**Product**
A folding utility wagon that follows a person on its own and can also be pulled by hand.

**Who and why**
- A robotics research group builds it to test person-following outdoors.
- They change the electronics often: units must move without drilling, and both sides of the wiring must be reachable without tools.

**Carrying**
- 25 kg while following.
- 100 kg spread over the floor, standing or pulled by hand.
- Load space at least 650 × 350 × 180 mm.

**Moving**
- 1.5 m/s on level paving with 25 kg.
- Climbs a 1:12 ramp and crosses 10 mm door thresholds with 25 kg.
- Turns round in a corridor without shunting.
- Runs for 1 hour on one pack.
- Stops within 1 m when the stop control is pressed or power fails.
- With power off, one person can pull it with 100 kg aboard: 60 N at most on the level.

**Size and mass**
- At most 1,100 mm long, 700 mm wide and 800 mm high with the handle stowed.
- At most 500 mm long when folded, for a car boot.
- At most 18 kg empty.

**Surroundings**
- Dry days, 5 to 40 °C, paving and indoor floors.

**Must accept**
- The group's 11.1 V, 6 Ah packs, 138 × 47 × 37 mm.
- Its single-board computers: M2.5 holes at 58 × 49 mm.
- Two depth cameras, one for the person and one for obstacles: two M3 threads 45 mm apart, USB-C.

**Volume and cost**
- 5 a year.
- Materials and bought parts: €1,200 a wagon at most, with no tooling charge.

**Maker**
- A small workshop for light welded steelwork.
- No money for moulds or dies.
- Its press brake cannot reach into deep, narrow channels.

---

## What the loads ask of the wheels

I take 42 kg gross when following: 25 kg of payload and about 17 kg of wagon. Rolling resistance is taken as 0.03 of the weight.

- **Ramp, 1:12:** 34 N of slope plus 12 N of rolling is 46 N. On two 95 mm radius wheels that is 2.2 N m each.
- **Threshold, 10 mm:** half the weight, 206 N, stands on the undriven wheels. Pushing them over takes 206 × 42.4 / 85 = 103 N, or 4.9 N m a driven wheel. With 100 mm wheels it would take 155 N, three quarters of the weight on the driven tyres, and they would slip. So all four wheels are 190 mm.
- **Hand load, 100 kg:** a driven wheel carries about 300 N. I allow 150 N of sideways scrub at the floor.

## Choosing the layout

| Question | Chosen | Alternative | Why it loses |
|---|---|---|---|
| Steering | Two driven wheels, two casters | Steered axle | At 35° and a 647 mm wheelbase it turns on a 0.92 m radius, so it shunts in a corridor |
| Frame | Scissor sides, floor hinged in the middle | Rigid frame | Stays 967 mm long; the boot allows 500 |
| Reduction | Three spur stages | Self-locking worm | Holds on a ramp, but can't be pulled with power off |
| Wheel support | Fixed axle, wheel on its own bearings | Wheel on a gearmotor's 8 mm shaft | 300 N at 40 mm plus 150 N at 95 mm is 26 N m, over 500 MPa |
| Electronics | Open pegboard | Closed box | Needs drilling at every change and costs more; dry use doesn't call for it |

The handle end leads. It carries the cameras and the stop button, and the casters trail behind their swivels.

## A floor that locks the fold

Each side has two long bars, two short bars and two links. The floor is two ladders of 15 mm tube, one inside the other. Open, their middle rests on a 12 mm cross rod hung from the short bars. A pull on the tab lifts the middle, and the ends come together.

The floor halves rise 77.8°. That shortens the wagon by 2 × 353 × (1 − cos 77.8°) = 557 mm, from 967 to 410 mm with the casters swung outward.

The long bar is bent the most. With 100 kg spread out and the casters swung outward, the bending at mid-length is 265 N × 347 mm − 250 N × 177 mm = 48 N m a side. Over a depth of about 0.21 m this puts 225 N on the top pivot. At the crossing rivet that is 225 × 0.50 × 194 mm = 22 N m. The same load set down on the middle of one side makes it 529 N × 347 mm = 184 N m, 870 N and 84 N m. A 20 × 10 × 1 tube in S235 has 213 mm³ there and would bend, at about 400 MPa. So the long bars are solid 6061-T6 of the same 20 × 10 mm, with 613 mm³: 36 MPa with the load spread and 137 MPa on one side, against 240. They fold as the tube would and add 0.24 kg.

That load also bends the cross rod: 880 N × 57 mm = 50 N m, or 296 MPa on 12 mm. S235 would yield, so the rod is drawn C45, good for about 500. Where it enters the bars, 880 N down and 580 N lengthwise, each at 12 mm, make 12.6 N m. An M6 pivot screw would see over 1,100 MPa in its thread. So the rod's ends are turned down to 8 mm journals, which see about 250 MPa, and an M4 screw only keeps the bars on.

Each short bar then pulls with 500 N / 0.61 = 820 N, or 22 MPa. The link bends it by at most 7 N m, or 33 MPa, and pulling 6 mm off its middle adds 60 MPa. That is 115 MPa against 235, so the short bars stay 1 mm tube.

## Legs that carry the wheel, not the gears

The axle is fixed in an 8 mm strut, which is welded to a saddle bolted under the drive beam. The wheel runs on two 6001 bearings, so the gears carry torque only.

Where the axle steps down to 12 mm, 300 N × 19 mm + 150 N × 95 mm = 20 N m gives 118 MPa in C45. At the strut's top, 300 N × 81 mm + 150 N × 213 mm = 56 N m on 28.4 × 8 mm gives 186 MPa. A 6 mm strut would see 330 MPa, close to S355's yield, so it is 8 mm.

## Torque from an 11.1 V pack

| Per wheel | Needed | Available |
|---|---|---|
| Ramp | 2.2 N m | 3.0 N m rated: 0.055 × 64 × 0.86 |
| Threshold | 4.9 N m | 8 N m at the driver's 18 A limit |
| Level speed | 1.5 m/s | 1.8 m/s |

The motor is a brushed 550 size. Each stage is 12 to 48 teeth, with modules 0.8, 1 and 1.5 as torque rises. The last gear is acetal and runs greased on the axle: 8 N m / 36 mm = 222 N on an 11 mm face, about 34 MPa at the tooth root. Three steel dogs pass its torque to the wheel.

## Stopping, and letting go

A changeover relay for each motor shorts it whenever the stop button or a power failure drops the relay. A plain short would also brake the wagon when it is pulled by hand. So a two-pole tow switch opens one lead of each motor. It sits between relay and motor, so the wagon can't drive with its brake circuit open.

The pull handle slides 250 mm. Fixed at full length it would stand 959 mm high; retracted it is 709 mm. A sprung latch holds it, and a clip parks it on the hoop.

## Pieces at five a year

Moulds are ruled out by cost, so most plastic parts are printed, and bored only where bearings, seals, axle, motor or dowels need a true seat.

| Pieces | Material | Process and what it asks |
|---|---|---|
| Beams, posts, short bars, links, rails, rungs | S235 tube | Sawn, jig drilled; square ends, to weld or to cap |
| Long bars | 6061-T6 flat bar | Sawn, jig drilled; ends and edges rounded |
| Hoops | S235 tube | Bent, 50 mm radius |
| Gate plates, lugs, ears | S235 sheet | Laser cut, flat |
| Caster forks | S235, 4 mm | Laser cut, one bend; two halves, because the brake can't reach inside a whole fork |
| Struts, saddles | S355 | Laser cut; flat bar bent round a block, as the saddle too is narrower than the brake can reach into |
| Axles, cross rod, shafts, gears | C45, acetal | Turned, hobbed; shaft seats ground |
| Sleeves, bushes | 6061-T6 | Turned from bar |
| Gear cases, hubs, swivel blocks, handle parts | PA12 | Powder printed; bearing seats bored |
| Tub | Coated polyester | Laser cut, sewn; sealed edges |
| Floor boards | PP, 2 mm | Laser cut |
| Pegboard | MDF, 4 mm | Laser cut, 4.5 mm holes at 10 mm |

Motors, tyres, bearings, seals, drivers, relays, converter, hub, computer and cameras are bought. The drive controller is the one board made here.

## Leads across a folding frame

The pegboard hangs on a gate at the drive end. Two quick-release pins let it down 90°, which opens the back of the wiring. The tub's end wall stays up on the posts. Camera leads and the stop feed are tied along the floor rails, with slack at the middle hinge; the stop return follows the left bars. Motor leads have inline plugs, so a leg comes off with two screws and nuts.

## Building it

1. Weld and coat the end frames, floor ladders, gate, legs and forks.
2. Rivet the floor to the drive end, then to the handle end with its casters fitted.
3. Hang the gate, then the side linkages, riveted flat on a jig.
4. Build the gear legs and bolt them to the beam.
5. Tie the leads and hang the tub.
6. Fit the cameras, stop button and handle.
7. Fit the pegboard; the battery slides in last.

## Check against the brief

| Target | Verdict |
|---|---|
| 25 kg following; 1.5 m/s | Met by calculation: 1.8 m/s |
| 1:12 ramp | Met: 2.2 of 3.0 N m |
| 10 mm threshold | Torque met; needs tyre grip of 0.5, to be tested |
| Turning in a corridor | Met from a width of about 1.2 m: turns about its drive axle, 0.85 m to the casters swung outward + 0.31 m to the axle's end |
| 100 kg, spread | Frame holds at rest, even with the load on the middle of one side: 137 of 240 MPa in the long bars, 296 of about 500 in the cross rod; printed hubs and swivel blocks, and shocks, to be tested |
| Load space | Met: 724 × 394 × about 208 mm, against 650 × 350 × 180 |
| 1 hour | Missed as it stands: 67 Wh / 60 W = 1.1 h, but only down to an empty pack; at the usual 80 % of a LiPo it is 0.9 h. The mean draw of drives and electronics must come down to 53 W, with the brake still to be added included, and then be tested |
| Stop within 1 m | On the level to be tested: about 0.6 m at a tyre grip of 0.55, or 0.8 m once braking tips weight onto the casters, with the mass centred 0.35 m up. Missed on a 1:12 ramp, where it creeps on |
| 60 N pull | To be tested: 34 N rolling + 8 N motor drag = 42 N |
| Length, width, height | Met: 967 (casters swung outward) of 1,100, 628 of 700, 709 of 800 mm |
| Folded length | Met: about 410 of 500 mm |
| 18 kg | Estimated 17 kg: 16.4 kg of pieces, the rest leads and grease. This leaves 1 kg for the brake; to be weighed |
| Dry use, 5 to 40 °C | Electronics are open, so dry only; hub bearing grip when warm to be tested |
| Packs, computer, cameras | Met: the bracket has 38 mm for the 37 mm pack, the carrier's inserts stand at 58 × 49 mm, and the mounts' camera screws 45 mm apart |
| Rewiring | Met: 10 mm hole grid; gate opens without tools |
| 5 a year, no tooling | No moulds; the hoops need a bending die for 15 × 20 mm tube at 50 mm radius, so a tube bender who already has one must be found before release |
| €1,200 | Not costed; stock tube, printed parts, bought modules and the open board serve it, but the whole parts list must be priced before release |

Trade-offs, of which I accept only the last:

- There is no holding brake. On a 1:12 ramp the wagon creeps at an estimated 0.07 m/s, so it must be parked on the level. With the tow switch open it would run away. Before release it must get a spring-applied brake that stops it there within 1 m, from a speed kept low enough for that, and holds it fully loaded; only power or a held hand lever may let it off. Which wheels it acts on, with what torque, and how the lever reaches it have still to be worked out; the model doesn't have this brake yet.
- The fold stops short of dead centre, so a strap keeps it shut.

design.py (build123d, millimetres) builds the pieces and their assembly, and ends with product, the parts list, where each made piece names the folder of its shop programs. Its other words: bodies: what moves as one, the first standing still; joins: how the copies of a body hold; joints: a tree, each at 0 in the pose drawn; stops: copies that meet at the end of a range; loops: pins that close a linkage; couples: gears, screws, belts and cables; rolls: how it runs on the floor; springs: their two ends; cables: drawn only; order: each copy with the way it comes from, and how far; show: about six seconds of the product at work; along: threaded on before the wire is fixed; slings: cloth or cord fast to two bodies; limbs: a latch, tab or flap that bends as part of its piece; carries: the load of its use; yearly: how many are made in a year; spec: the ratings, loads, sizes and flows of such a product; drives: what moves each axis; tools: tool points with their payload. Part 1 of 4:

FILE: design.py
"""Person-following utility wagon: a folding steel wagon with two gearmotor legs, two casters and its electronics on a pegboard."""

from math import acos, atan2, cos, degrees, dist, hypot, radians, sin, sqrt, tan

from build123d import *

# X runs across the wagon, Y from the drive beam to the handle, which leads; left is -X.

SIDES = (-1, 1)
UP = (Align.CENTER, Align.CENTER, Align.MIN)
DOWN = (Align.CENTER, Align.CENTER, Align.MAX)

# Tube sections: width, height, wall, corner radius
POST_TUBE = (15, 20, 1, 2.5)
DRIVE_BEAM_TUBE = (20, 35, 1.5, 3)
CASTER_BEAM_TUBE = (20, 25, 1.5, 3)
BAR_TUBE = (20, 10, 1, 4)
RAIL_TUBE = (15, 15, 1, 2)
SLAT_TUBE = (10, 10, 1, 2)
POST_W, POST_D = POST_TUBE[:2]
BAR_T = BAR_TUBE[1]
RAIL = RAIL_TUBE[0]

# End frames
FRAME_X = 220
POST_X = FRAME_X - POST_W / 2
BEAM_LENGTH = 2 * (FRAME_X - POST_W)
DRIVE_Y, HANDLE_END_Y = 10, 760
MID_Y = (DRIVE_Y + HANDLE_END_Y) / 2
BEAM_TOP = 252
FOOT_Z = BEAM_TOP - DRIVE_BEAM_TUBE[1]
DRIVE_BEAM_Z = BEAM_TOP - DRIVE_BEAM_TUBE[1] / 2
CASTER_BEAM_Z = BEAM_TOP - CASTER_BEAM_TUBE[1] / 2
POST_TOP = 510
HOOP_TOP, HOOP_BEND = 568, 50
HOOP_Z = HOOP_TOP - POST_W / 2
HOOP_FACE = HANDLE_END_Y + POST_D / 2
VENT = 3  # lets the air out of a tube that is welded shut

# Tailgate, which carries the pegboard
GATE_GAP = 4  # lets the gate's rounded feet swing past the posts
GATE_Y, GATE_BAR_Z, GATE_OPEN = DRIVE_Y - POST_D - GATE_GAP, 460, 90
GATE_HINGE_Z, GATE_LATCH_Z, HINGE_SCREW_Z = 282, 480, 245
STAY_KNEE_Z, STAY_FOOT_Z = 382, 342
PLATE, PLATE_R, STAY_R = 1.5, 9.5, 7.5
M4_HOLE, PIN_HOLE, M6_HOLE = 4.5, 5.3, 6.6
RIVET_NUT, BEAM_BUSH_HOLE = (6, 10), 10.2

# Side linkages; 0.3 of play at each joint leaves room for the powder coat
PIVOT_HOLE, ROD_HOLE = 6.4, 8.4
WASHER, PLAY = 1.6, 0.3
GAP = WASHER + PLAY
INNER_X = FRAME_X + PLATE + GAP + BAR_T / 2
OUTER_X = INNER_X + BAR_T + GAP
LOW_Z, LINK_Z, ROD_Z, PEAK_Z = 268, 490, 258, 483
CROSS_AT, BAR_TAIL, BAR_END = 238, 111, 9
CAP_R, CAP_PLUG = 13.5, 16
SPACER_D, SPACER_L = 14, PLATE + GAP + BAR_T
SPACER_SPIGOT, SPACER_HOLE = (9, POST_W - POST_TUBE[2] - 0.5), 9.1  # the spigot ends just short of the hoop's inner wall
GATE_X, GATE_FOOT = POST_X - PLAY, GATE_HINGE_Z - BAR_END
ROD_D, ROD_LENGTH, ROD_TAP = 12, 445, (12, 15)  # the tap's and the drill's depth
ROD_JOURNAL = (8, 25)  # diameter and length of the rod's turned ends, on which the short bars hang
ROD_END = ROD_LENGTH / 2 + ROD_JOURNAL[1]


def toward(a, b, length):
    """The point that lies so far from a on the line to b."""
    return tuple(p + (q - p) * length / dist(a, b) for p, q in zip(a, b))


def other_end(point):
    """The same (y, z) in the bay at the handle end."""
    return (2 * MID_Y - point[0], point[1])


LOW, HANGER, ROD, PEAK = (DRIVE_Y, LOW_Z), (DRIVE_Y, LINK_Z), (MID_Y, ROD_Z), (MID_Y, PEAK_Z)
CROSS = toward(LOW, PEAK, CROSS_AT)
ELBOW = toward(CROSS, ROD, -BAR_TAIL)
LONG_BAR, SHORT_BAR, LINK = dist(LOW, PEAK), dist(ROD, ELBOW), dist(HANGER, ELBOW)

# Floor: two ladders, one inside the other
FLOOR_Z = ROD_Z + ROD_D / 2 + RAIL / 2
FLOOR_PIVOT_Y, RAIL_END = 32, 10
FLOOR_SPAN = MID_Y - FLOOR_PIVOT_Y
WIDE_X = 185.5
NARROW_X = WIDE_X - RAIL - GAP
RUNG_FROM_END, RUNG_FROM_MIDDLE = 60, 43
SLAT_LENGTH, SLAT_PITCH = FLOOR_SPAN - RUNG_FROM_END - RUNG_FROM_MIDDLE - RAIL, 85
LUG_T, LUG_R, LUG_FOOT = 3, 9, 14
BOARD = (376, 320, 2)
BOARD_GAP, STRAP_W = 20, 25
RAIL_TIE_PITCH, BOARD_NOTCH = 150, (30, 8)

# Wheels
WHEEL_R, WHEEL_W, RIM_D = 95, 42, 170
BEAD_W, BEAD_H, TYRE_GRIP = 20, 3.5, 0.4  # the tyre's bead lies in a well of the rim, and it is drawn so far into the rim
TREAD_DEPTH, TREAD_PITCHES, TREAD_ROW, TREAD_FLANK = 2, 36, 8.2, 32
RIM_R, RIM_WALL, WEB_Z, SECTORS = 70, 2, 13.5, 5
HUB_D = 36
AXLE_Y, WHEEL_X = 38, 271
DRIVE_HUB = (-21, 27)
CASTER_HUB = (-29, 29)
COUPLER_D, DOG_R, DOG_D, DOG_L, DOG_DEPTH = 50, 19.5, 5, 24, 13
DOG_SEAT, DOG_SOCKET = 4.97, 5.6  # tight in the gear, free in the wheel

# Bearings: bore, outside, width
B685, B608, B6001, B6002 = (5, 11, 5), (8, 22, 7), (12, 28, 8), (15, 32, 9)
BOND = 0.2  # the gap on the diameter where something is bonded into or onto a printed piece
SEAT_PRESS, JOURNAL_PLAY, PILOT_PLAY = 0.04, 0.01, 0.03  # outer rings are tight in their bored seats; inner rings and pilots slide in
HUB_PRESS = 0.1  # the nylon hubs keep their grip on the turning outer rings when they are warm

# Drive legs
CASE_X, CASE_LEAN, STRUT_LEAN = 194, 8, 13
STRUT_T, STRUT_EYE, STRUT_HORN = 8, 16, 3
SADDLE_T, SADDLE_W, SADDLE_H, SADDLE_INSIDE, SADDLE_BEND = 4, 50, 36.5, 20.4, 3.2
SADDLE_FACE = SADDLE_INSIDE / 2 + SADDLE_T
SADDLE_X, SADDLE_BOLTS = 179, 25
BEAM_BOLTS = [s * SADDLE_X + t * SADDLE_BOLTS / 2 for s in SIDES for t in SIDES]
STRUT_TOP = FOOT_Z - SADDLE_T
CASE_R, CASE_TOP_R, CASE_DEPTH, CASE_SPLIT, CASE_WALL = 42, 28, 40, 33, 2.5
CASE_SCREWS = [(-43.5, 0)] + [(x, s * y) for x, y in ((36, 33), (110, 19.5)) for s in SIDES]
CASE_BOSS, CASE_NUT_SEAT, CASE_HEAD_SEAT = 4.5, 7.4, CASE_DEPTH - 2
CASE_RIBS, CASE_RIB = (100, 140, 180, 220, 260), (19, 2, 3)
STRUT_SCREWS = (24, 48)
CASE_DOWELS, DOWEL_D, DOWEL_L, DOWEL_HOLES = [(52, 30.5), (122, 0)], 3, 10, (2.97, 3.03)  # tight in the housing, free in the cover
SEAL, SEAL_GRIP, SEAL_BOSS = (COUPLER_D, 58, 4), 0.4, (64, 3)  # radial shaft seal 50 x 58 x 4

# Gear train: three stages of 12 : 48, 64 : 1 in all
PINION_TEETH, WHEEL_TEETH, SHIFT, BACKLASH = 12, 48, 0.35, 0.1
STAGE = WHEEL_TEETH / PINION_TEETH
MODULES = (0.8, 1, 1.5)
CENTRES = [m * (PINION_TEETH + WHEEL_TEETH) / 2 for m in MODULES]
SECOND_AT = CENTRES[2]
FIRST_AT = SECOND_AT + CENTRES[1]
MOTOR_AT = FIRST_AT + CENTRES[0]
PINION_SPANS = ((7, 14), (12.5, 19.5), (19, 31.5))
WHEEL_SPANS = ((8.5, 12.5), (13.5, 19), (20.5, 31.5))
GEAR_SEATS, PRESS, NECK_D = (8, 10), 0.04, 6.8  # the wheels are reamed H7, and their seats are ground so much larger, h6
JOURNALS, END_PLAY = (2.5, 37.5), 0.4
AXLE_SPIGOT, AXLE_COLLAR, AXLE_JOURNAL, COLLAR_L = 16, 22, 16, 8
WHEEL_AT = WHEEL_X - CASE_X
MOTOR_D, MOTOR_L, MOTOR_CAP, MOTOR_SHAFT, MOTOR_PILOT, MOTOR_SCREWS = 35.8, 57, 13, 3.17, 13, 25  # 550 size
PINION_HUB, SET_SCREW_Z, SET_SCREW_L, SHAFT_FLAT = (8, 19.5), 17, 3, MOTOR_SHAFT / 2 - 0.4

# Casters; sizes along Z run down from the top of the fork
SWIVEL_X, FORK_TOP, TRAIL = 168, 203, 45
SWIVELLED = {-1: 11, 1: 0}
SOCKET_TUBE, SOCKET_H, SOCKET_FLANGE, KINGPIN_RISE = (40, 40, 1.5, 3), 41, 3, 5
SOCKET = SOCKET_TUBE[0]
KINGPIN_WASHER = (8.4, 20, 3)  # thick enough to bridge the bearing's bore
SWIVEL_Y = HANDLE_END_Y - POST_D / 2 - SOCKET / 2
FORK_T, FORK_CROWN = 4, (-26, 18)
FORK_INSIDE = CASTER_HUB[1] - CASTER_HUB[0] + 2 * WASHER + PLAY
FORK_DROP = FORK_TOP - WHEEL_R

# Handle
STEM_Y, STEM_D, STEM_WALL, STEM_TAIL, STEM_TOP = 787, 20, 1.5, 10, 592
ROD_X, HANDLE_ROD_D, HANDLE_ROD_Z = 24, 12, (278, 628)
EAR_T, EAR_INSIDE = 4, 20.6
HEAD_Z, HEAD_H, BLOCK_W, BLOCK_D = 572, 26, 70, 26
NECK_Z, HEAD_RIVET_Z = 544, 549
SLIDER_Z, SLIDER_H, SLIDER_RIVET = 276, 18, 10
SLIDE = NECK_Z - SLIDER_Z - SLIDER_H
LATCH_Y, LATCH_H, LATCH_EAR, SPRING_X, NOSE_X = -18, 17.4, 4, -13, 23.5
NOSE_D, NOSE_L, NOSE_SEAT, NOSE_PAD = 4, 16, -1.5, 19  # the nose pin, the y of its pocket's floor and the x where its pad begins
LATCH_Z = HEAD_Z + HEAD_H / 2
SPRING_D, SPRING_WIRE, SPRING_FITTED, SPRING_FREE = 5, 0.7, 11, 14  # 4.3 N at the tab begin to lift the latch
GRIP_Z, GRIP_T, GRIP_EDGE, GRIP_NUT_DEPTH = HEAD_Z + HEAD_H, 14, 8, 5.6
GRIP_OUTSIDE = [(36, 0, 0), (36, 25, 14), (89, 59, 28), (89, 111, 36)]  # x, height, corner radius
GRIP_WINDOW = [(20, 39, 30), (62, 66, 14), (62, 89, 14)]
GRIP_SCREWS = [(s * x, h) for x, h in ((ROD_X, 20), (74, 72), (44, 100)) for s in SIDES]
CLIP_SCREWS, CLIP_H, CLIP_ARM, CLIP_WRAP = 44, 13, 2.5, 28

# Tub
CLOTH, TAPE, SLEEVE_BEND = 1, 11, 2
SEAM_BEND = SLEEVE_BEND + CLOTH
SEAM = SEAM_BEND + 10  # each seam's allowance is turned over and laps the next panel by 10
TUB_X, TUB_START, TUB_END = 198, 23, HANDLE_END_Y - POST_D / 2 - CLOTH
TUB_Z = FLOOR_Z + RAIL / 2 + BOARD[2]
TUB_L, TUB_H = TUB_END - TUB_START, 240
RIM = [(0, TUB_H, 0), (25, TUB_H, 40), (140, 209, 200), (285, 214, 180)]  # along, height, radius, up to the middle
RIM_MIDDLE = (TUB_L / 2, 221, 120)
HOOD_X, HOOD_W, HOOD_FREE = 254, 250, 25
RAKE = atan2(PEAK_Z - LOW_Z, MID_Y - DRIVE_Y)
HOOD_H = HOOD_W / 2 * tan(RAKE)
HOOD_Z = PEAK_Z + (CAP_R - SLEEVE_BEND - 0.3) / cos(RAKE) - HOOD_H
FLAP_X, FLAP_Z, FLAP_TOP, FLAP_R = 222, 513, 592, 58
SLEEVE_X, SLEEVE_DROP = 181, 42
POST_STRAP, POST_STRAP_Z = (60, 25, 2), 476
STOW_STRAP, STOW_STRAP_Z = (320, 20), 298
POCKET, POCKET_X, POCKET_Z = (130, 150), 105, 390
GATE_POCKET, GATE_POCKET_FLAP, GATE_POCKET_TOP = (300, 140), 70, 445

# Pegboard and what it carries: (x, z) of each middle
PANEL, PANEL_R, PANEL_Z = (400, 290, 4), 12, 425
PEG_PITCH, PEG_HOLE, PEG_COUNT = 10, 4.5, (39, 28)
PANEL_BACK = GATE_Y - POST_D / 2
PANEL_FRONT = PANEL_BACK - PANEL[2]
CONVERTER_AT, HUB_AT, SPLITTER_AT, FUSE_AT, STACK_AT = (-60, 505), (85, 475), (-125, 380), (-190, 365), (-15, 345)
RELAYS_AT, DRIVERS_AT = [(-140, 500), (-140, 440)], [(-165, 320), (-105, 320)]
CONVERTER, HUB, SPLITTER, FUSE, RELAY, DRIVER = (62, 70, 32), (64, 155, 18), (46, 28, 18), (15, 54, 16), (44, 28, 28), (34, 44, 30)
# the holes in the units' own mounting ears
CONVERTER_EARS, SPLITTER_EARS, FUSE_EARS = [(-40, 5), (40, -5)], [(-15, -20), (15, -20)], [(0, -35), (0, 35)]
RELAY_EARS, DRIVER_EARS, STACK_SCREW, EAR_R, FOOT_T = [(30, 0)], [(5, 30), (5, -30)], (5, 25), 5, 2.5
HUB_PORTS, HUB_INLETS, USB_PLUG = (62, 44, 23), (60, 44), (12, 4.5)  # USB-A shell
CONTACT = 0.04  # by which a socket's springs grip its plug
USB_C = (8.3, 2.5, 6.5)  # USB-C shell
USB_SOCKET, USB_C_SOCKET = [[size - CONTACT for size in shell[:2]] for shell in (USB_PLUG, USB_C)]
PCB, PCB_CORNER, PCB_HOLE, PICO_AT = (56, 85, 1.6), 3, 2.7, (0, 15)
PCB_HOLES = [(s * 24.5, y) for y in (-39, 19) for s in SIDES]  # Raspberry Pi pattern, 49 x 58
HEADERS = {"J1": (-14, -34), "J2": (-2, -34), "J3": (-20, 2), "J4": (-20, -14), "J5": (20, 2), "J6": (20, -14)}
PI_PORTS, PI_INLET, CARRIER_H, STANDOFF = (-19, -1), (PCB[0] / 2 + 1, -30, PCB[2] + 1.6), 9, 20
BATTERY, BATTERY_AT = (138, 47, 37), (135, 320)
SHELF_T, SHELF_X, SHELF_W, SHELF_D, SHELF_BACK, SHELF_FRONT = 1.5, 151, 102, 44, 71, 47
SHELF_SCREWS, SHELF_SCREW_Z, SHELF_LIP = (110, 190), 360, 9
SHELF_Z = BATTERY_AT[1] - BATTERY[1] / 2
PAD, PAD_SCREWS = (40, 36, 6), [(0, 6), (-13, -9)]
TOP_TIES, BAR_TIES, HUB_TIE_Z, BATTERY_TIE_X = (-160, 0, 160), (-180, 180), 510, 80
HOOP_TIES = (340, 440)
TIE_W, TIE_T = 2.5, 1
TIE_SEAT = sqrt(PEG_HOLE ** 2 - TIE_W ** 2) / 2

# Tow switch behind the pegboard; its lever points down and ends just above the board's lower edge
TOW_X, TOW_Z = 30, 311  # the middle of its seat
TOW_BODY, TOW_BUSH, TOW_NUT = (34, 22, 24), (12, 11), (14, 3)
TOW_PITCH, TOW_HOLE = 0.75, 12.4  # a toggle switch's M12 x 0.75 bush
TOW_TERMINAL, TOW_TERMINALS = (5, 8, 18), (20, 11)  # with its insulated receptacle; the pitch within a pole, and from pole to pole
TOW_LEVER, TOW_BALL, TOW_PIVOT, TOW_THROW = (4, 21), 6.2, 7, 30
HOLDER_T, HOLDER_PLAY, HOLDER_RIM, HOLDER_EYE = 3, 0.3, 10, 9
HOLDER_PEGS, HOLDER_PEG = [(0, 350), (40, 320)], (PEG_HOLE - HOLDER_PLAY, 3.5)  # in two of the pegboard's holes
HOLDER_POCKET = [size + 2 * HOLDER_PLAY for size in TOW_BODY[:2]]
HOLDER_W, HOLDER_D = [size + 2 * HOLDER_T for size in HOLDER_POCKET]

# Cameras and stop button at the handle end
MOUNT, MOUNT_SCREWS, MOUNT_DROP, UNIT_SCREWS, MOUNT_X = (64, 46, 6), 40, 24, 45, 100
CAMERA, STOP_BOX, GLAND, GLANDS = (90, 25, 25), (60, 30, 28), (8, 10), (-5, 5)


# ---------------------------------------------------------------- outlines

def tube_section(size):
    """A rectangular tube's section."""
    width, height, wall, radius = size
    with BuildSketch() as section:
        RectangleRounded(width, height, radius)
        RectangleRounded(width - 2 * wall, height - 2 * wall, radius - wall, mode=Mode.SUBTRACT)
    return section.sketch


def wrapped(*circles):
    """The outline of a belt round circles (x, y, radius) that are listed anticlockwise; radius 0 is a corner."""
    corners = []
    for (x0, y0, r0), (x1, y1, r1) in zip(circles, circles[1:] + circles[:1]):
        out = atan2(y1 - y0, x1 - x0) - acos((r0 - r1) / hypot(x1 - x0, y1 - y0))
        corners += [(x0 + r0 * cos(out), y0 + r0 * sin(out))] * (r0 > 0) + [(x1 + r1 * cos(out), y1 + r1 * sin(out))]
    with BuildSketch() as outline:
        Polygon(*corners, align=None)
        for x, y, radius in circles:
            if radius:
                with Locations((x, y)):
                    Circle(radius)
    return outline.sketch


def rounded(corners):
    """A polygon through (x, y, corner radius), listed anticlockwise."""
    with BuildSketch() as outline:
        Polygon(*[corner[:2] for corner in corners], align=None)
        for x, y, radius in corners:
            if radius:
                fillet(outline.vertices().sort_by_distance((x, y, 0))[0], radius)
    return outline.sketch


def both_halves(corners):
    """The corners of a right half, followed by their mirror images."""
    return corners + [(-x, *rest) for x, *rest in reversed(corners)]


def gear_outline(module, teeth, shift):
    """Involute teeth of 20 degrees, the first on +X."""
    pressure = radians(20)
    pitch_r = module * teeth / 2
    base_r, root_r, tip_r = pitch_r * cos(pressure), pitch_r + module * (shift - 1.25), pitch_r + module * (shift + 1)
    thickness = module * (radians(90) + 2 * shift * tan(pressure)) - BACKLASH

    def flank(tooth, side, radius):
        roll = acos(min(base_r / radius, 1))
        half = thickness / (2 * pitch_r) + tan(pressure) - pressure - tan(roll) + roll
        angle = radians(360 * tooth / teeth) + side * half
        return (radius * cos(angle), radius * sin(angle))

    foot_r = max(base_r, root_r)
    radii = (foot_r, (foot_r + tip_r) / 2, tip_r)
    with BuildLine() as tooth:
        for side in SIDES:
            ThreePointArc(*[flank(0, side, r) for r in radii])
            if foot_r > root_r:
                Line(flank(0, side, root_r), flank(0, side, foot_r))
        RadiusArc(flank(0, -1, tip_r), flank(0, 1, tip_r), -tip_r)
        RadiusArc(flank(0, 1, root_r), flank(1, -1, root_r), -root_r)
    return Face(Wire([edge.rotate(Axis.Z, 360 * k / teeth) for k in range(teeth) for edge in tooth.edges()]))


def pinion_tip(stage):
    return MODULES[stage] * (PINION_TEETH + 2 + 2 * SHIFT)


def wheel_tip(stage):
    return MODULES[stage] * (WHEEL_TEETH + 2 - 2 * SHIFT)


def stepped(start, *steps):
    """The (radius, z) corners of a shaft from start along steps of (diameter, end, chamfer at the start, chamfer at the end)."""
    corners, z = [], start
    for diameter, end, first, last in steps:
        r = diameter / 2
        corners += [(r - first, z)] * (first > 0) + [(r, z + first), (r, end - last)] + [(r - last, end)] * (last > 0)
        z = end
    return corners


def turned(profile, bore=0, lead_in=0):
    """A piece turned about Z to the (radius, z) corners of its outside, with a through bore."""
    start, end, r = profile[0][1], profile[-1][1], bore / 2
    inside = [(r + lead_in, end), (r, end - lead_in), (r, start + lead_in), (r + lead_in, start)] if lead_in else [(r, end), (r, start)]
    with BuildPart() as piece:
        with BuildSketch(Plane.XZ):
            Polygon(*profile, *inside, align=None)
        revolve(axis=Axis.Z)
    return piece.part


def flat(outline, thickness):
    """A piece cut from sheet, lying on z = 0."""
    with BuildPart() as piece:
        extrude(outline, thickness, dir=(0, 0, 1))
    return piece.part


def channel(near, far, inside, thickness, radius):
    """Sheet bent to a U: the web lies on z = 0 and the legs at -Y and +Y have the outlines near and far, drawn over (x, z)."""
    reach = max(leg.bounding_box().max.Y for leg in (near, far)) + 1
    with BuildPart() as piece:
        extrude(Plane.XZ * near, inside / 2 + thickness, dir=(0, -1, 0))
        extrude(Plane.XZ * far, inside / 2 + thickness, dir=(0, 1, 0))
        with BuildSketch(Plane.YZ):
            with Locations((0, reach)):
                RectangleRounded(inside + 2 * thickness, 2 * reach, radius + thickness)
                RectangleRounded(inside, 2 * (reach - thickness), radius, mode=Mode.SUBTRACT)
        extrude(amount=FRAME_X + 10, both=True, mode=Mode.INTERSECT)
    return piece.part


def turned_up(start, end, height, hem=None):
    """Cloth folded up to a height from an edge of an anticlockwise outline on z = 0; between two points of that edge, hem, it is folded in again."""
    along = (Vector(end) - Vector(start)).normalized()
    wall = height - SEAM_BEND if hem else height
    with BuildPart() as piece:
        with BuildSketch(Plane(start, x_dir=(along.Y, -along.X, 0), z_dir=-along)):
            with Locations((0, height)):
                RectangleRounded(2 * SEAM_BEND + 0.002, 2 * height, SEAM_BEND)
                RectangleRounded(2 * SLEEVE_BEND + 0.002, 2 * (height - CLOTH), SLEEVE_BEND, mode=Mode.SUBTRACT)
            Rectangle(wall, wall, align=Align.MIN, mode=Mode.INTERSECT)
        extrude(amount=dist(start, end), dir=along)
        if hem:
            with BuildSketch(Plane(hem[0], x_dir=(along.Y, -along.X, 0), z_dir=-along)):
                with Locations((SEAM_BEND - SEAM, wall)):
                    RectangleRounded(2 * SEAM + 0.002, 2 * SEAM_BEND + 0.002, SEAM_BEND)
                    RectangleRounded(2 * (SEAM - CLOTH) + 0.002, 2 * SLEEVE_BEND + 0.002, SLEEVE_BEND, mode=Mode.SUBTRACT)
                    Rectangle(2 * SEAM, SEAM, align=Align.MIN, mode=Mode.INTERSECT)
            extrude(amount=dist(*hem), dir=along)
    return piece.part


# ---------------------------------------------------------------- tubes
# A hole in a straight tube is (x, axis, diameter, walls): walls 0 goes through both, 1 or -1 only through the wall on that side.

def tube(size, start, end, holes=()):
    """A sawn tube along X; a size of two numbers is a round tube's diameter and wall."""
    with BuildPart() as piece:
        with BuildSketch(Plane.YZ.offset(start)):
            if len(size) == 2:
                Circle(size[0] / 2)
                Circle(size[0] / 2 - size[1], mode=Mode.SUBTRACT)
            else:
                add(tube_section(size))
        extrude(amount=end - start)
        for x, axis, diameter, walls in holes:
            way = Vector(0, axis == "Y", axis == "Z") * (walls or 1)
            with BuildSketch(Plane((x, 0, 0), z_dir=way)):
                Circle(diameter / 2)
            extrude(amount=max(size), both=not walls, mode=Mode.SUBTRACT)
    return piece.part


def centred(length):
    return (-length / 2, length / 2)


TUBES = {
    "drive beam": (DRIVE_BEAM_TUBE, *centred(BEAM_LENGTH), [(x, "Y", *hole) for x in BEAM_BOLTS for hole in ((M6_HOLE, 0), (BEAM_BUSH_HOLE, 1))]),
    "caster beam": (CASTER_BEAM_TUBE, *centred(BEAM_LENGTH), [(MOUNT_X + s * MOUNT_SCREWS / 2, "Y", RIVET_NUT[0], 1) for s in SIDES] + [(0, "Z", VENT, -1)]),
    "post": (POST_TUBE, FOOT_Z, POST_TOP,
             [(HINGE_SCREW_Z, "Y", RIVET_NUT[0], 1), (LOW_Z, "Y", PIVOT_HOLE, 0), (STAY_KNEE_Z, "Y", PIN_HOLE, 0), (POST_STRAP_Z, "Z", RIVET_NUT[0], 0), (LINK_Z, "Y", PIVOT_HOLE, 0)]),
    "gate bar": (RAIL_TUBE, *centred(2 * GATE_X - POST_W), [(0, "Z", VENT, -1)]),
    "caster socket": (SOCKET_TUBE, SOCKET_FLANGE, SOCKET_H, [(SOCKET_H / 2, "Z", M4_HOLE, 1)]),
    "short bar": (BAR_TUBE, -BAR_END, SHORT_BAR + BAR_END, [(0, "Z", ROD_HOLE, 0)] + [(x, "Z", PIVOT_HOLE, 0) for x in (SHORT_BAR - BAR_TAIL, SHORT_BAR)]),
    "link": (BAR_TUBE, -BAR_END, LINK + BAR_END, [(x, "Z", PIVOT_HOLE, 0) for x in (0, LINK)]),
    "floor rail": (RAIL_TUBE, -RAIL_END, FLOOR_SPAN + RAIL_END, [(x, "Z", PIVOT_HOLE, 0) for x in (0, FLOOR_SPAN)]),
    "wide rung": (RAIL_TUBE, *centred(2 * WIDE_X - RAIL), [(SLAT_PITCH / 2, "Z", VENT, -1)]),
    "narrow rung": (RAIL_TUBE, *centred(2 * NARROW_X - RAIL), [(SLAT_PITCH / 2, "Z", VENT, -1)]),
    "slat": (SLAT_TUBE, *centred(SLAT_LENGTH), [(0, "Z", VENT, -1)]),
    "stem": ((STEM_D, STEM_WALL), CASTER_BEAM_Z - STEM_TAIL, STEM_TOP, [(CASTER_BEAM_Z, "Y", PIVOT_HOLE, 0), (HEAD_RIVET_Z, "Z", 4.2, 0)]),
    "handle rod": ((HANDLE_ROD_D, STEM_WALL), *HANDLE_ROD_Z, [(SLIDER_Z + SLIDER_RIVET, "Z", 4.2, 0), (GRIP_Z + GRIP_SCREWS[0][1], "Z", 4.2, 0)]
                   + [(z, "Z", 6, -1) for z in (LATCH_Z - SLIDE, LATCH_Z)]),
}


def make_drive_beam():
    return tube(*TUBES["drive beam"])


def make_caster_beam():
    return tube(*TUBES["caster beam"])


def make_post():
    return tube(*TUBES["post"])


def make_gate_bar():
    return tube(*TUBES["gate bar"])


def make_long_bar():
    """Solid, and rounded about its end pivots as the caps round the tubes."""
    with BuildPart() as bar:
        with BuildSketch(Plane.YZ.offset(-2 * CAP_R)):
            RectangleRounded(*BAR_TUBE[:2], 2)
        extrude(amount=LONG_BAR + 4 * CAP_R)
        extrude(Pos(0, 0, -BAR_T) * wrapped((0, 0, CAP_R), (LONG_BAR, 0, CAP_R)), 2 * BAR_T, dir=(0, 0, 1), mode=Mode.INTERSECT)
        with Locations((0, 0), (CROSS_AT, 0), (LONG_BAR, 0)):
            Hole(PIVOT_HOLE / 2)
    return bar.part


def make_short_bar():
    return tube(*TUBES["short bar"])


def make_link():
    return tube(*TUBES["link"])


def make_floor_rail():
    return tube(*TUBES["floor rail"])


def make_wide_rung():
    return tube(*TUBES["wide rung"])


def make_narrow_rung():
    return tube(*TUBES["narrow rung"])


def make_slat():
    return tube(*TUBES["slat"])


def make_stem():
    return tube(*TUBES["stem"])


def make_handle_rod():
    return tube(*TUBES["handle rod"])


HANDLE_HOOP_HOLES = [(LOW_Z, PIVOT_HOLE), (LINK_Z, PIVOT_HOLE)]
SPACER_SEATS = [(z, SPACER_HOLE) for z, _ in HANDLE_HOOP_HOLES]
GATE_HOOP_HOLES = [(GATE_HINGE_Z, PIVOT_HOLE), (STAY_FOOT_Z, PIN_HOLE), (GATE_LATCH_Z, PIN_HOLE)]
HOOP_NUTS = [s * CLIP_SCREWS / 2 for s in SIDES] + [s * MOUNT_X + t * MOUNT_SCREWS / 2 for s in SIDES for t in SIDES]


def hoop(half, foot, holes, nuts=(), seats=()):
    """An arch of post tube in the XZ plane, with (z, diameter) holes across both legs, holes for rivet nuts in its top, and (z, diameter) seats in the legs' outer walls."""
    with BuildPart() as piece:
        with BuildLine() as path:
            FilletPolyline((-half, 0, foot), (-half, 0, HOOP_Z), (half, 0, HOOP_Z), (half, 0, foot), radius=HOOP_BEND)
        sweep(Pos(-half, 0, foot) * tube_section(POST_TUBE), path.line)
        with BuildSketch(Plane.YZ):
            for z, diameter in holes:
                with Locations((0, z)):
                    Circle(diameter / 2)
        extrude(amount=FRAME_X, both=True, mode=Mode.SUBTRACT)
        for x in nuts:
            with Locations(Plane((x, 0, HOOP_Z), z_dir=(0, 1, 0))):
                Cylinder(RIVET_NUT[0] / 2, POST_D, align=UP, mode=Mode.SUBTRACT)
        for z, diameter in seats:
            with Locations(*[Plane((s * half, 0, z), z_dir=(s, 0, 0)) for s in SIDES]):
                Cylinder(diameter / 2, POST_W, align=UP, mode=Mode.SUBTRACT)
    return piece.part


def make_handle_hoop():
    return hoop(POST_X, FOOT_Z, HANDLE_HOOP_HOLES, HOOP_NUTS, SPACER_SEATS)


def make_gate_hoop():
    return hoop(GATE_X, GATE_FOOT, GATE_HOOP_HOLES)


def make_cross_rod():
    """Turned in one piece with its journals, so that no thread is bent."""
    with BuildPart() as rod:
        with BuildSketch(Plane.YZ):
            Circle(ROD_D / 2)
        extrude(amount=ROD_LENGTH / 2, both=True)
        with BuildSketch(Plane.YZ):
            Circle(ROD_JOURNAL[0] / 2)
        extrude(amount=ROD_END, both=True)
        for s in SIDES:
            with Locations(Plane((s * ROD_END, 0, 0), z_dir=(s, 0, 0))):
                Cylinder(2, ROD_TAP[0], align=DOWN, mode=Mode.SUBTRACT)  # M4
                Cylinder(1.65, ROD_TAP[1], align=DOWN, mode=Mode.SUBTRACT)
    return rod.part


def make_tube_plug():
    width, height, wall, radius = POST_TUBE
    with BuildPart() as plug:
        with BuildSketch():
            RectangleRounded(width, height, radius)
        extrude(amount=2)
        fillet(plug.faces().sort_by(Axis.Z)[-1].edges(), 1)
        with BuildSketch():
            RectangleRounded(width - 2 * wall - BOND, height - 2 * wall - BOND, radius - wall - BOND / 2)
        extrude(amount=-10)
        chamfer(plug.faces().sort_by(Axis.Z)[0].edges(), 0.5)
        with BuildSketch():
            RectangleRounded(width - 6, height - 6, 1)
        extrude(amount=-10, mode=Mode.SUBTRACT)
    return plug.part


def make_stem_plug():
    """Closes the stem's foot; the handle's rivet goes through it."""
    with BuildPart() as plug:
        add(turned(stepped(-CAP_PLUG, (STEM_D - 2 * STEM_WALL - BOND, 0, 0.5, 0), (STEM_D, 1.5, 0, 0.8))))
        with Locations(Plane((0, 0, -STEM_TAIL), z_dir=(1, 0, 0))):
            Hole(M6_HOLE / 2)
    return plug.part


def end_cap(width, height, wall, radius):
    """Rounds a tube's end about its pivot, which is the origin, and keeps the rivet from crushing the tube."""
    with BuildPart() as cap:
        with BuildSketch(Plane.YZ.offset(BAR_END)):
            RectangleRounded(width, height, radius)
        extrude(amount=CAP_R)
        Cylinder(CAP_R, height, mode=Mode.INTERSECT)
        with BuildSketch(Plane.YZ.offset(BAR_END)):
            RectangleRounded(width - 2 * wall - BOND, height - 2 * wall - BOND, radius - wall - BOND / 2)
        extrude(amount=-CAP_PLUG)
        chamfer(cap.faces().sort_by(Axis.X)[0].edges(), 0.5)
        Hole(8.6 / 2)
    return cap.part


def make_bar_cap():
    return end_cap(*BAR_TUBE)


def make_gate_cap():
    return end_cap(POST_D, POST_W, *POST_TUBE[2:])


# ---------------------------------------------------------------- plates
# The gate's plates are drawn over (y, z) of the wagon, from the point that each is riveted at.

def eyes(*holes):
    """A plate round holes (x, y, diameter, radius of the metal round it)."""
    with BuildSketch() as outline:
        add(wrapped(*[(x, y, radius) for x, y, _, radius in holes]))
        for x, y, diameter, _ in holes:
            with Locations((x, y)):
                Circle(diameter / 2, mode=Mode.SUBTRACT)
    return outline.sketch


def make_hinge_plate():
    return flat(eyes((0, HINGE_SCREW_Z - LOW_Z, M4_HOLE, PLATE_R), (0, 0, PIVOT_HOLE, PLATE_R), (GATE_Y - DRIVE_Y, GATE_HINGE_Z - LOW_Z, PIVOT_HOLE, PLATE_R)), PLATE)


def make_latch_plate():
    return flat(eyes((0, 0, PIVOT_HOLE, PLATE_R), (GATE_Y - DRIVE_Y, GATE_LATCH_Z - LINK_Z, PIN_HOLE, PLATE_R)), PLATE)


STAY_KNEE, STAY_FOOT, GATE_HINGE, GATE_LATCH = (DRIVE_Y, STAY_KNEE_Z), (GATE_Y, STAY_FOOT_Z), (GATE_Y, GATE_HINGE_Z), (GATE_Y, GATE_LATCH_Z)
STAY_ARM = STAY_FOOT_Z - GATE_HINGE_Z
STAY_REACH = dist(STAY_KNEE, (GATE_Y - STAY_ARM * sin(radians(GATE_OPEN)), GATE_HINGE_Z + STAY_ARM * cos(radians(GATE_OPEN))))
STAY_SLOT = sqrt(STAY_REACH ** 2 - (DRIVE_Y - GATE_Y) ** 2) - (STAY_KNEE_Z - STAY_FOOT_Z)


def make_stay():
    """A cranked link from the gate, whose slot slides on a rivet in the post; the slot's ends stop the gate, shut and lowered."""
    foot = (GATE_Y - DRIVE_Y, STAY_FOOT_Z - STAY_KNEE_Z)
    with BuildPart() as stay:
        with BuildSketch():
            for end in (foot, (0, STAY_SLOT)):
                add(wrapped((0, 0, STAY_R), (*end, STAY_R)))
            add(wrapped((0, 0, PIN_HOLE / 2), (0, STAY_SLOT, PIN_HOLE / 2)), mode=Mode.SUBTRACT)
            with Locations(foot):
                Circle(PIN_HOLE / 2, mode=Mode.SUBTRACT)
        extrude(amount=PLATE)
    return stay.part


def make_floor_lug():
    """Stands on a beam; the origin is the floor's pivot."""
    beam, foot = DRIVE_Y - FLOOR_PIVOT_Y, BEAM_TOP - FLOOR_Z
    with BuildPart() as lug:
        with BuildSketch():
            add(wrapped((beam - LUG_FOOT / 2, foot, 0), (beam + LUG_FOOT / 2, foot, 0), (0, 0, LUG_R), (beam - LUG_FOOT / 2, foot + 10, 0)))
            Circle(PIVOT_HOLE / 2, mode=Mode.SUBTRACT)
        extrude(amount=LUG_T)
    return lug.part


def make_handle_ear():
    """The origin is the handle's pivot."""
    beam = HOOP_FACE - STEM_Y
    with BuildPart() as ear:
        with BuildSketch():
            add(wrapped((beam, -9, 0), (0, 0, 11), (beam, 9, 0)))
            Circle(PIVOT_HOLE / 2, mode=Mode.SUBTRACT)
        extrude(amount=EAR_T)
    return ear.part


# ---------------------------------------------------------------- drive leg

def saddle_side():
    with BuildSketch() as side:
        add(rounded(both_halves([(SADDLE_W / 2, 0, 0), (SADDLE_W / 2, SADDLE_H, 0)])))
        with Locations(*[(s * SADDLE_BOLTS / 2, DRIVE_BEAM_Z - STRUT_TOP) for s in SIDES]):
            Circle(M6_HOLE / 2, mode=Mode.SUBTRACT)
    return side.sketch


def make_saddle():
    return channel(saddle_side(), saddle_side(), SADDLE_INSIDE, SADDLE_T, SADDLE_BEND)


STRUT_HOLES = [(-r * sin(radians(STRUT_LEAN)), r * cos(radians(STRUT_LEAN))) for r in STRUT_SCREWS]


def make_strut():
    """Drawn over (y, z) from the axle. Its top cradles the saddle, so that the weld runs round both bends to the saddle's legs."""
    top, lean = STRUT_TOP - WHEEL_R, DRIVE_Y - AXLE_Y
    with BuildPart() as strut:
        with BuildSketch():
            add(wrapped((0, 0, STRUT_EYE), (lean + SADDLE_FACE, top + STRUT_HORN, 0), (lean - SADDLE_FACE, top + STRUT_HORN, 0)))
            with Locations((lean, top + SADDLE_H / 2)):
                RectangleRounded(2 * SADDLE_FACE, SADDLE_H, SADDLE_BEND + SADDLE_T - PLAY, mode=Mode.SUBTRACT)
            Circle(AXLE_SPIGOT / 2, mode=Mode.SUBTRACT)
            with Locations(*STRUT_HOLES):
                Circle(4.5 / 2, mode=Mode.SUBTRACT)
        extrude(amount=STRUT_T)
    return strut.part


# The gear case and all in it are drawn with the axle on Z, the motor toward +X and z = 0 on the strut's outer face.
AXLE_SEAT = (WHEEL_AT + DRIVE_HUB[0] + 2, WHEEL_AT + DRIVE_HUB[1])
AXLE_THREAD, AXLE_TAP = (AXLE_SEAT[1] - 0.5, AXLE_SEAT[1] + 16), (17, 21)
AXLE = stepped(0.5 - STRUT_T, (AXLE_SPIGOT - 0.02, 0, 0.5, 0), (AXLE_COLLAR, COLLAR_L, 0, 0.5), (AXLE_JOURNAL, AXLE_SEAT[0], 0, 0.3),
               (B6001[0] - JOURNAL_PLAY, AXLE_THREAD[0], 0, 0.5), (10, AXLE_THREAD[1], 0, 1))


def make_axle():
    with BuildPart() as axle:
        add(turned(AXLE))
        with Locations((0, 0, AXLE[0][1])):
            Cylinder(4, AXLE_TAP[0], align=UP, mode=Mode.SUBTRACT)  # M8
            Cylinder(3.4, AXLE_TAP[1], align=UP, mode=Mode.SUBTRACT)
    return axle.part


def case_outline(inset=0):
    return wrapped((0, 0, CASE_R - inset), (MOTOR_AT, 0, CASE_TOP_R - inset))


SHAFTS_AT = [(FIRST_AT, 0), (SECOND_AT, 0)]
STRUT_BOSSES = [(r * cos(radians(CASE_LEAN + STRUT_LEAN)), s * r * sin(radians(CASE_LEAN + STRUT_LEAN))) for r in STRUT_SCREWS for s in SIDES]


CASE_FLOOR, CASE_LIP, DOWEL_DEPTH = 3, CASE_SPLIT - 2, DOWEL_L / 2 + 1.5


def make_gear_housing():
    """Its bearing seats, its seats for axle and motor and its dowel holes are bored in one set-up."""
    with BuildPart() as housing:
        extrude(case_outline(), CASE_SPLIT)
        fillet(housing.faces().sort_by(Axis.Z)[0].edges(), 1.5)
        extrude(Pos(0, 0, CASE_FLOOR) * case_outline(CASE_WALL), CASE_SPLIT, mode=Mode.SUBTRACT)
        with Locations(*CASE_SCREWS):
            Cylinder(CASE_BOSS, CASE_SPLIT, align=UP)
        with Locations(*[(*at, CASE_FLOOR) for at in CASE_DOWELS]):
            Cylinder(DOWEL_D + 0.5, CASE_LIP - CASE_FLOOR, align=UP)
        with Locations(*[Rot(0, 0, angle) * Pos(STRUT_EYE + 2, 0) for angle in CASE_RIBS]):
            Box(*CASE_RIB, align=(Align.MIN, Align.CENTER, Align.MAX))
        with Locations(*SHAFTS_AT):
            Cylinder(8.5, JOURNALS[0] + B685[2], align=UP)
        with Locations(*STRUT_BOSSES):
            Cylinder(5, 12.7, align=UP)
        Cylinder(AXLE_COLLAR / 2 + 3, COLLAR_L - 1, align=UP)
        # the cover's lip laps into this rebate
        extrude(Pos(0, 0, CASE_LIP) * case_outline(CASE_WALL / 2 - 0.1), 2, mode=Mode.SUBTRACT)
        collar = (AXLE_COLLAR + PILOT_PLAY) / 2
        Cylinder(collar, CASE_SPLIT, align=UP, mode=Mode.SUBTRACT)
        Cone(collar + 0.5, collar, 0.5, align=UP, mode=Mode.SUBTRACT)
        with Locations(*[(*at, CASE_LIP) for at in CASE_DOWELS]):
            Hole(DOWEL_HOLES[0] / 2, DOWEL_DEPTH)
        with Locations(*[(*at, JOURNALS[0]) for at in SHAFTS_AT]):
            add(bearing_seat(B685), mode=Mode.SUBTRACT)
        with Locations(*STRUT_BOSSES):
            Cylinder(3.4 / 2, 11.6, align=UP, mode=Mode.SUBTRACT)
        with Locations(*CASE_SCREWS):
            Hole(3.4 / 2)
        with BuildSketch():
            with Locations(*CASE_SCREWS):
                RegularPolygon(5.7 / 2, 6, major_radius=False)
        extrude(amount=CASE_NUT_SEAT, mode=Mode.SUBTRACT)
        with Locations((MOTOR_AT, 0)):
            Hole((MOTOR_PILOT + PILOT_PLAY) / 2)
            with GridLocations(0, MOTOR_SCREWS, 1, 2):
                Hole(3.4 / 2)
    return housing.part


def bearing_seat(size):
    """The room for a bearing that stands on z = 0, with a lead-in above and a relief for its inner ring below."""
    bore, outside, width = size
    relief, seat = (bore + outside) / 4 + 0.3, (outside - SEAT_PRESS) / 2
    return turned([(relief, -0.5), (relief, 0), (seat, 0), (seat, width - 0.4), (seat + 0.4, width)])


def make_gear_cover():
    """Two dowels locate it; its bearing seats, the seal's seat and the dowel holes are bored in one set-up."""
    with BuildPart() as cover:
        extrude(Pos(0, 0, CASE_SPLIT) * case_outline(), CASE_DEPTH - CASE_SPLIT)
        fillet(cover.faces().sort_by(Axis.Z)[-1].edges(), 2)
        add(turned(stepped(CASE_DEPTH, (SEAL_BOSS[0], CASE_DEPTH + SEAL_BOSS[1], 0, 1))))
        extrude(Pos(0, 0, CASE_LIP) * case_outline(CASE_WALL / 2 + 0.1), 2)
        extrude(Pos(0, 0, CASE_LIP) * case_outline(CASE_WALL + 0.2), JOURNALS[1] - CASE_LIP, mode=Mode.SUBTRACT)
        with Locations(*[(*at, CASE_LIP) for at in CASE_SCREWS]):
            Cylinder(CASE_BOSS, CASE_DEPTH - CASE_LIP, align=UP)
        with Locations(*[(*at, CASE_LIP) for at in CASE_DOWELS]):
            Cylinder(DOWEL_D + 0.5, JOURNALS[1] - CASE_LIP, align=UP)
            Cylinder(DOWEL_HOLES[1] / 2, DOWEL_DEPTH, align=UP, mode=Mode.SUBTRACT)
        extrude(Pos(0, 0, CASE_LIP) * (case_outline(-2 * CASE_BOSS) - case_outline(CASE_WALL / 2 + 0.1)), 2, mode=Mode.SUBTRACT)
        with Locations(*[(*at, JOURNALS[1]) for at in SHAFTS_AT]):
            Cylinder(8.5, B685[2], align=DOWN)
            add(bearing_seat(B685), rotation=(180, 0, 0), mode=Mode.SUBTRACT)
        # the seal goes in from inside, against a shoulder that shields its lip
        seat = (SEAL[1] - SEAT_PRESS) / 2
        with Locations((0, 0, JOURNALS[1])):
            Hole(COUPLER_D / 2 + 0.5)
            Cylinder(seat, SEAL[2], align=UP, mode=Mode.SUBTRACT)
            Cone(seat + 0.5, seat, 0.5, align=UP, mode=Mode.SUBTRACT)
        with Locations(*[(*at, CASE_DEPTH) for at in CASE_SCREWS]):
            CounterBoreHole(3.4 / 2, 3.1, CASE_DEPTH - CASE_HEAD_SEAT)
    return cover.part


def pinion_teeth(stage):
    start, end = PINION_SPANS[stage]
    return flat(Pos(0, 0, start) * gear_outline(MODULES[stage], PINION_TEETH, SHIFT), end - start)


def wheel_teeth(stage):
    start, end = WHEEL_SPANS[stage]
    return flat(Pos(0, 0, start) * gear_outline(MODULES[stage], WHEEL_TEETH, -SHIFT), end - start)


def toothed(blank, teeth):
    """A turned blank with its tooth gaps cut."""
    box = teeth.bounding_box()
    with BuildPart() as gaps:
        with Locations((0, 0, box.min.Z)):
            Cylinder(box.max.X + 1, box.size.Z, align=UP)
        add(teeth, mode=Mode.SUBTRACT)
    with BuildPart() as gear:
        add(blank)
        add(gaps.part, mode=Mode.SUBTRACT)
    return gear.part


MOTOR_PINION = stepped(PINION_SPANS[0][0], (pinion_tip(0), PINION_SPANS[0][1], 0, 0), (*PINION_HUB, 0, 0.3))
MOTOR_PINION_BORE = 3.2
SHOULDERS = (JOURNALS[0] + B685[2], JOURNALS[1] - B685[2])
SEAT_STARTS = [start - 0.5 for start, _ in WHEEL_SPANS[:2]]
GEAR_WHEELS = [stepped(WHEEL_SPANS[stage][0], (wheel_tip(stage), WHEEL_SPANS[stage][1], 0, 0)) for stage in (0, 1)]
COUPLER_END = WHEEL_AT + DRIVE_HUB[0]
OUTPUT_GEAR = stepped(COLLAR_L + 0.6, (AXLE_COLLAR, WHEEL_SPANS[2][0], 0.5, 0), (wheel_tip(2), WHEEL_SPANS[2][1], 0, 0), (COUPLER_D, COUPLER_END, 0, 1))
OUTPUT_BORE = AXLE_JOURNAL + 0.1
DOGS = [(DOG_R * cos(radians(a)), DOG_R * sin(radians(a))) for a in (0, 120, 240)]


def pinion_shaft(stage, stock=0):
    """The corners of a shaft with its pinion's blank; stock is what is left on the diameters that are ground."""
    journal, seat, (start, end) = B685[0] - JOURNAL_PLAY + stock, GEAR_SEATS[stage] + PRESS + stock, PINION_SPANS[stage + 1]
    return stepped(JOURNALS[0], (journal, SHOULDERS[0], 0.3, 0), (NECK_D, SEAT_STARTS[stage], 0, 0), (seat, start, 0.3, 0),
                   (pinion_tip(stage + 1), end, 0, 0), (NECK_D, SHOULDERS[1] - END_PLAY, 0, 0), (journal, JOURNALS[1] - END_PLAY, 0, 0.3))


def make_motor_pinion():
    with BuildPart() as pinion:
        add(toothed(turned(MOTOR_PINION, MOTOR_PINION_BORE, 0.3), pinion_teeth(0)))
        with Locations(Plane((0, 0, SET_SCREW_Z), z_dir=(1, 0, 0))):
            Cylinder(1.25, PINION_HUB[0], align=UP, mode=Mode.SUBTRACT)  # M2.5
    return pinion.part


def make_first_shaft():
    return toothed(turned(pinion_shaft(0)), pinion_teeth(1))


def make_second_shaft():
    return toothed(turned(pinion_shaft(1)), pinion_teeth(2))

def make_first_wheel():
    return toothed(turned(GEAR_WHEELS[0], GEAR_SEATS[0], 0.3), wheel_teeth(0))


def make_second_wheel():
    return toothed(turned(GEAR_WHEELS[1], GEAR_SEATS[1], 0.3), wheel_teeth(1))


def make_output_gear():
    """Runs on the axle; its hub comes out through the cover and drives the wheel by three dogs, which are pressed to the bottom of their holes."""
    with BuildPart() as gear:
        add(toothed(turned(OUTPUT_GEAR, OUTPUT_BORE, 0.5), wheel_teeth(2)))
        with Locations(*[(*at, COUPLER_END) for at in DOGS]):
            CounterSinkHole(DOG_SEAT / 2, DOG_SEAT / 2 + 0.5, DOG_DEPTH, 90)
            with Locations((0, 0, -DOG_DEPTH)):
                Cone(0, DOG_SEAT / 2, 0.3 * DOG_D, align=DOWN, mode=Mode.SUBTRACT)
    return gear.part


# Sleeves: outside, bore, length. The bushes keep screws from crushing the tubes that they pass through
SLEEVES = {
    "drive sleeve": (17, 12.2, AXLE_SEAT[1] - AXLE_SEAT[0] - 2 * B6001[2]),
    "kingpin sleeve": (19, 15.5, SOCKET_H - 2 * B6002[2]),
    "beam bush": (10, M6_HOLE, DRIVE_BEAM_TUBE[0] - DRIVE_BEAM_TUBE[2]),
    "caster sleeve": (13, 8.2, CASTER_HUB[1] - CASTER_HUB[0] - 2 * B608[2]),
}


def sleeve_profile(outside, length):
    return stepped(0, (outside, length, 0.3, 0.3))


def sleeve(outside, bore, length):
    return turned(sleeve_profile(outside, length), bore)


PIVOT_SPACER = stepped(-SPACER_SPIGOT[1], (SPACER_SPIGOT[0], 0, 0.5, 0), (SPACER_D, SPACER_L, 0, 0.3))


def make_pivot_spacer():
    """Carries the rivet out to the bar: its spigot bears in the hoop's outer wall, and sleeves the rivet up to the inner wall, where the rivet bears."""
    return turned(PIVOT_SPACER, PIVOT_HOLE)


def make_drive_sleeve():
    return sleeve(*SLEEVES["drive sleeve"])


def make_kingpin_sleeve():
    return sleeve(*SLEEVES["kingpin sleeve"])


def make_beam_bush():
    return sleeve(*SLEEVES["beam bush"])


def make_caster_sleeve():
    return sleeve(*SLEEVES["caster sleeve"])


# ---------------------------------------------------------------- wheels

def rim_line(radius, half, ease=0):
    """The (radius, z) corners across a rim with its well, which is wider by ease."""
    well = BEAD_W / 2 + ease
    side = [(radius - BEAD_H, well), (radius, well + 1), (radius, half)]
    return [(r, -z) for r, z in reversed(side)] + side


def make_tyre():
    """A solid tyre about Z with five staggered rows of diamond blocks, as it sits stretched on the rim."""
    half, root = WHEEL_W / 2, WHEEL_R - TREAD_DEPTH
    with BuildPart() as pitch:
        for row in range(-2, 3):
            with BuildSketch(Plane.YZ.rotated((0, 0, row % 2 * 180 / TREAD_PITCHES)).offset(root - 0.5)):
                with Locations((0, row * TREAD_ROW)):
                    RegularPolygon(TREAD_ROW - 0.3, 4)
            extrude(amount=TREAD_DEPTH + 1, taper=TREAD_FLANK)
        with BuildSketch(Plane.XZ):
            Polygon((root - 1, 0.3 - half), (root, 0.3 - half), (WHEEL_R, 2 - half), (WHEEL_R, half - 2), (root, half - 0.3), (root - 1, half - 0.3), align=None)
        revolve(axis=Axis.Z, mode=Mode.INTERSECT)
    with BuildPart() as tyre:
        with BuildSketch(Plane.XZ):
            Polygon((root, -half), (root, half), *reversed(rim_line((RIM_D - TYRE_GRIP) / 2, half)), align=None)
        revolve(axis=Axis.Z)
        add([block.rotate(Axis.Z, 360 * k / TREAD_PITCHES) for k in range(TREAD_PITCHES) for block in pitch.solids()], clean=False)
    return tyre.part


def wheel_hub(ends, bearing, seats):
    """A hollow rim on a closed web that steps from side to side ten times, with a bearing seat in each end of the boss."""
    half, pitch, rim, seat_r = WHEEL_W / 2 - 1, 360 / SECTORS, RIM_D / 2, (bearing[1] - HUB_PRESS) / 2
    with BuildSketch() as sector:
        Polygon((RIM_WALL / 2 / sin(radians(pitch / 4)), 0), *[(2 * RIM_R, s * (2 * RIM_R * tan(radians(pitch / 4)) - RIM_WALL / 2)) for s in SIDES], align=None)
    with BuildPart() as hub:
        Cylinder(RIM_R + 1, 2 * WEB_Z)
        for k in range(2 * SECTORS):
            side = SIDES[k % 2]
            extrude(Pos(0, 0, side * (WEB_Z - RIM_WALL)) * Rot(0, 0, k * pitch / 2) * sector.sketch, 2 * WEB_Z, dir=(0, 0, -side), mode=Mode.SUBTRACT)
        add(turned(stepped(ends[0], (HUB_D, ends[1], 1, 1))))
        add(turned([(rim - 1, -half), *rim_line(rim, half - 1), (rim - 1, half)], 2 * RIM_R, 1))
        with Locations(*[(0, 0, s * half) for s in SIDES]):
            Torus(RIM_R + 3, 0.8)
        # the tyre covers the holes that let the powder out of the rim
        with PolarLocations(rim, SECTORS, 18):
            Cylinder(5, 2 * BEAD_H + 3 * RIM_WALL, rotation=(0, 90, 0), mode=Mode.SUBTRACT)
        add(turned(rim_line(rim - RIM_WALL, half - RIM_WALL, RIM_WALL), 2 * (RIM_R + RIM_WALL)), mode=Mode.SUBTRACT)
        Hole(bearing[1] / 2 - 2)
        for end, seat, way in zip(ends, seats, SIDES):
            with Locations(Plane((0, 0, end), z_dir=(0, 0, way))):
                Cylinder(seat_r, abs(end - seat), align=DOWN, mode=Mode.SUBTRACT)
                Cone(seat_r, seat_r + 0.5, 0.5, align=DOWN, mode=Mode.SUBTRACT)
    return hub.part


DRIVE_SEATS = (AXLE_SEAT[0] + B6001[2] - WHEEL_AT, DRIVE_HUB[1] - B6001[2] - END_PLAY)
CASTER_SEATS = (CASTER_HUB[0] + B608[2], CASTER_HUB[1] - B608[2] - END_PLAY)


def make_drive_hub():
    with BuildPart() as hub:
        add(wheel_hub(DRIVE_HUB, B6001, DRIVE_SEATS))
        add(turned(stepped(DRIVE_HUB[0], (COUPLER_D, DRIVE_HUB[0] + DOG_L - DOG_DEPTH + 3, 1, 1)), HUB_D - 4))
        with Locations(*[(*at, DRIVE_HUB[0]) for at in DOGS]):
            Cylinder(DOG_SOCKET / 2, DOG_L - DOG_DEPTH + 1, align=UP, mode=Mode.SUBTRACT)
            Cone(DOG_SOCKET / 2 + 0.5, DOG_SOCKET / 2, 0.5, align=UP, mode=Mode.SUBTRACT)
    return hub.part


def make_caster_hub():
    return wheel_hub(CASTER_HUB, B608, CASTER_SEATS)


# ---------------------------------------------------------------- caster
# Drawn upside down: X trails, Z runs down from the top of the fork.

KINGPIN_STUB = 16
FORK_HOLE = KINGPIN_STUB + 0.2


def fork_side():
    front, back = FORK_CROWN
    with BuildSketch() as side:
        Polygon((front, 0), (back, 0), (back, 24), (front, 24), align=None)
        add(wrapped((front, 24, 0), (back, 22, 0), (TRAIL, FORK_DROP, 12)))
        with Locations((TRAIL, FORK_DROP)):
            Circle(8.3 / 2, mode=Mode.SUBTRACT)
    return side.sketch


def make_fork_left():
    """A leg and half the crown."""
    # the fork is too deep for the brake's punch, so it is two halves, butt welded
    with BuildPart() as half:
        add(channel(fork_side(), fork_side(), FORK_INSIDE, FORK_T, FORK_T))
        Hole(FORK_HOLE / 2)
        split(bisect_by=Plane.XZ, keep=Keep.BOTTOM)
    return half.part


def make_fork_right():
    with BuildPart() as half:
        add(mirror(make_fork_left(), Plane.XZ, mode=Mode.PRIVATE))
    return half.part


KINGPIN_TOP = KINGPIN_RISE + SOCKET_H - 0.5
KINGPIN = stepped(-FORK_T, (KINGPIN_STUB, 0, 0.5, 0), (27, 3, 0, 0.5), (19, KINGPIN_RISE, 0, 0), (B6002[0] - JOURNAL_PLAY, KINGPIN_TOP, 0, 0.5))
SWIVEL_SEATS = (B6002[2], SOCKET_H - B6002[2] - END_PLAY)
SWIVEL_BORE = 20.5  # clears the sleeve, which turns with the kingpin


def make_kingpin():
    """Upright, with z = 0 on the top of the fork."""
    with BuildPart() as kingpin:
        add(turned(KINGPIN))
        with Locations((0, 0, KINGPIN_TOP)):
            Cylinder(4, AXLE_TAP[0], align=DOWN, mode=Mode.SUBTRACT)  # M8
            Cylinder(3.4, AXLE_TAP[1], align=DOWN, mode=Mode.SUBTRACT)
    return kingpin.part


def make_caster_socket():
    return tube(*TUBES["caster socket"])


def make_swivel_block():
    """Takes both swivel bearings on the bench, and goes into the welded socket from below with its caster; its flange bears the load."""
    width, _, wall, radius = SOCKET_TUBE
    shank = width - 2 * wall - BOND
    with BuildPart() as block:
        with BuildSketch():
            RectangleRounded(width, width, radius)
        extrude(amount=SOCKET_FLANGE)
        with BuildSketch():
            RectangleRounded(shank, shank, radius - wall)
        extrude(amount=SOCKET_H)
        chamfer(block.faces().sort_by(Axis.Z)[-1].edges(), 0.8)
        Hole(SWIVEL_BORE / 2)
        for z, end, turn in zip(SWIVEL_SEATS, (0, SOCKET_H), (180, 0)):
            with Locations((0, 0, z)):
                add(bearing_seat((*B6002[:2], abs(end - z))), rotation=(turn, 0, 0), mode=Mode.SUBTRACT)
        with Locations(Plane((0, 0, SOCKET_H / 2), z_dir=(1, 0, 0))):
            Cylinder(3.4 / 2, width, align=UP, mode=Mode.SUBTRACT)
    return block.part
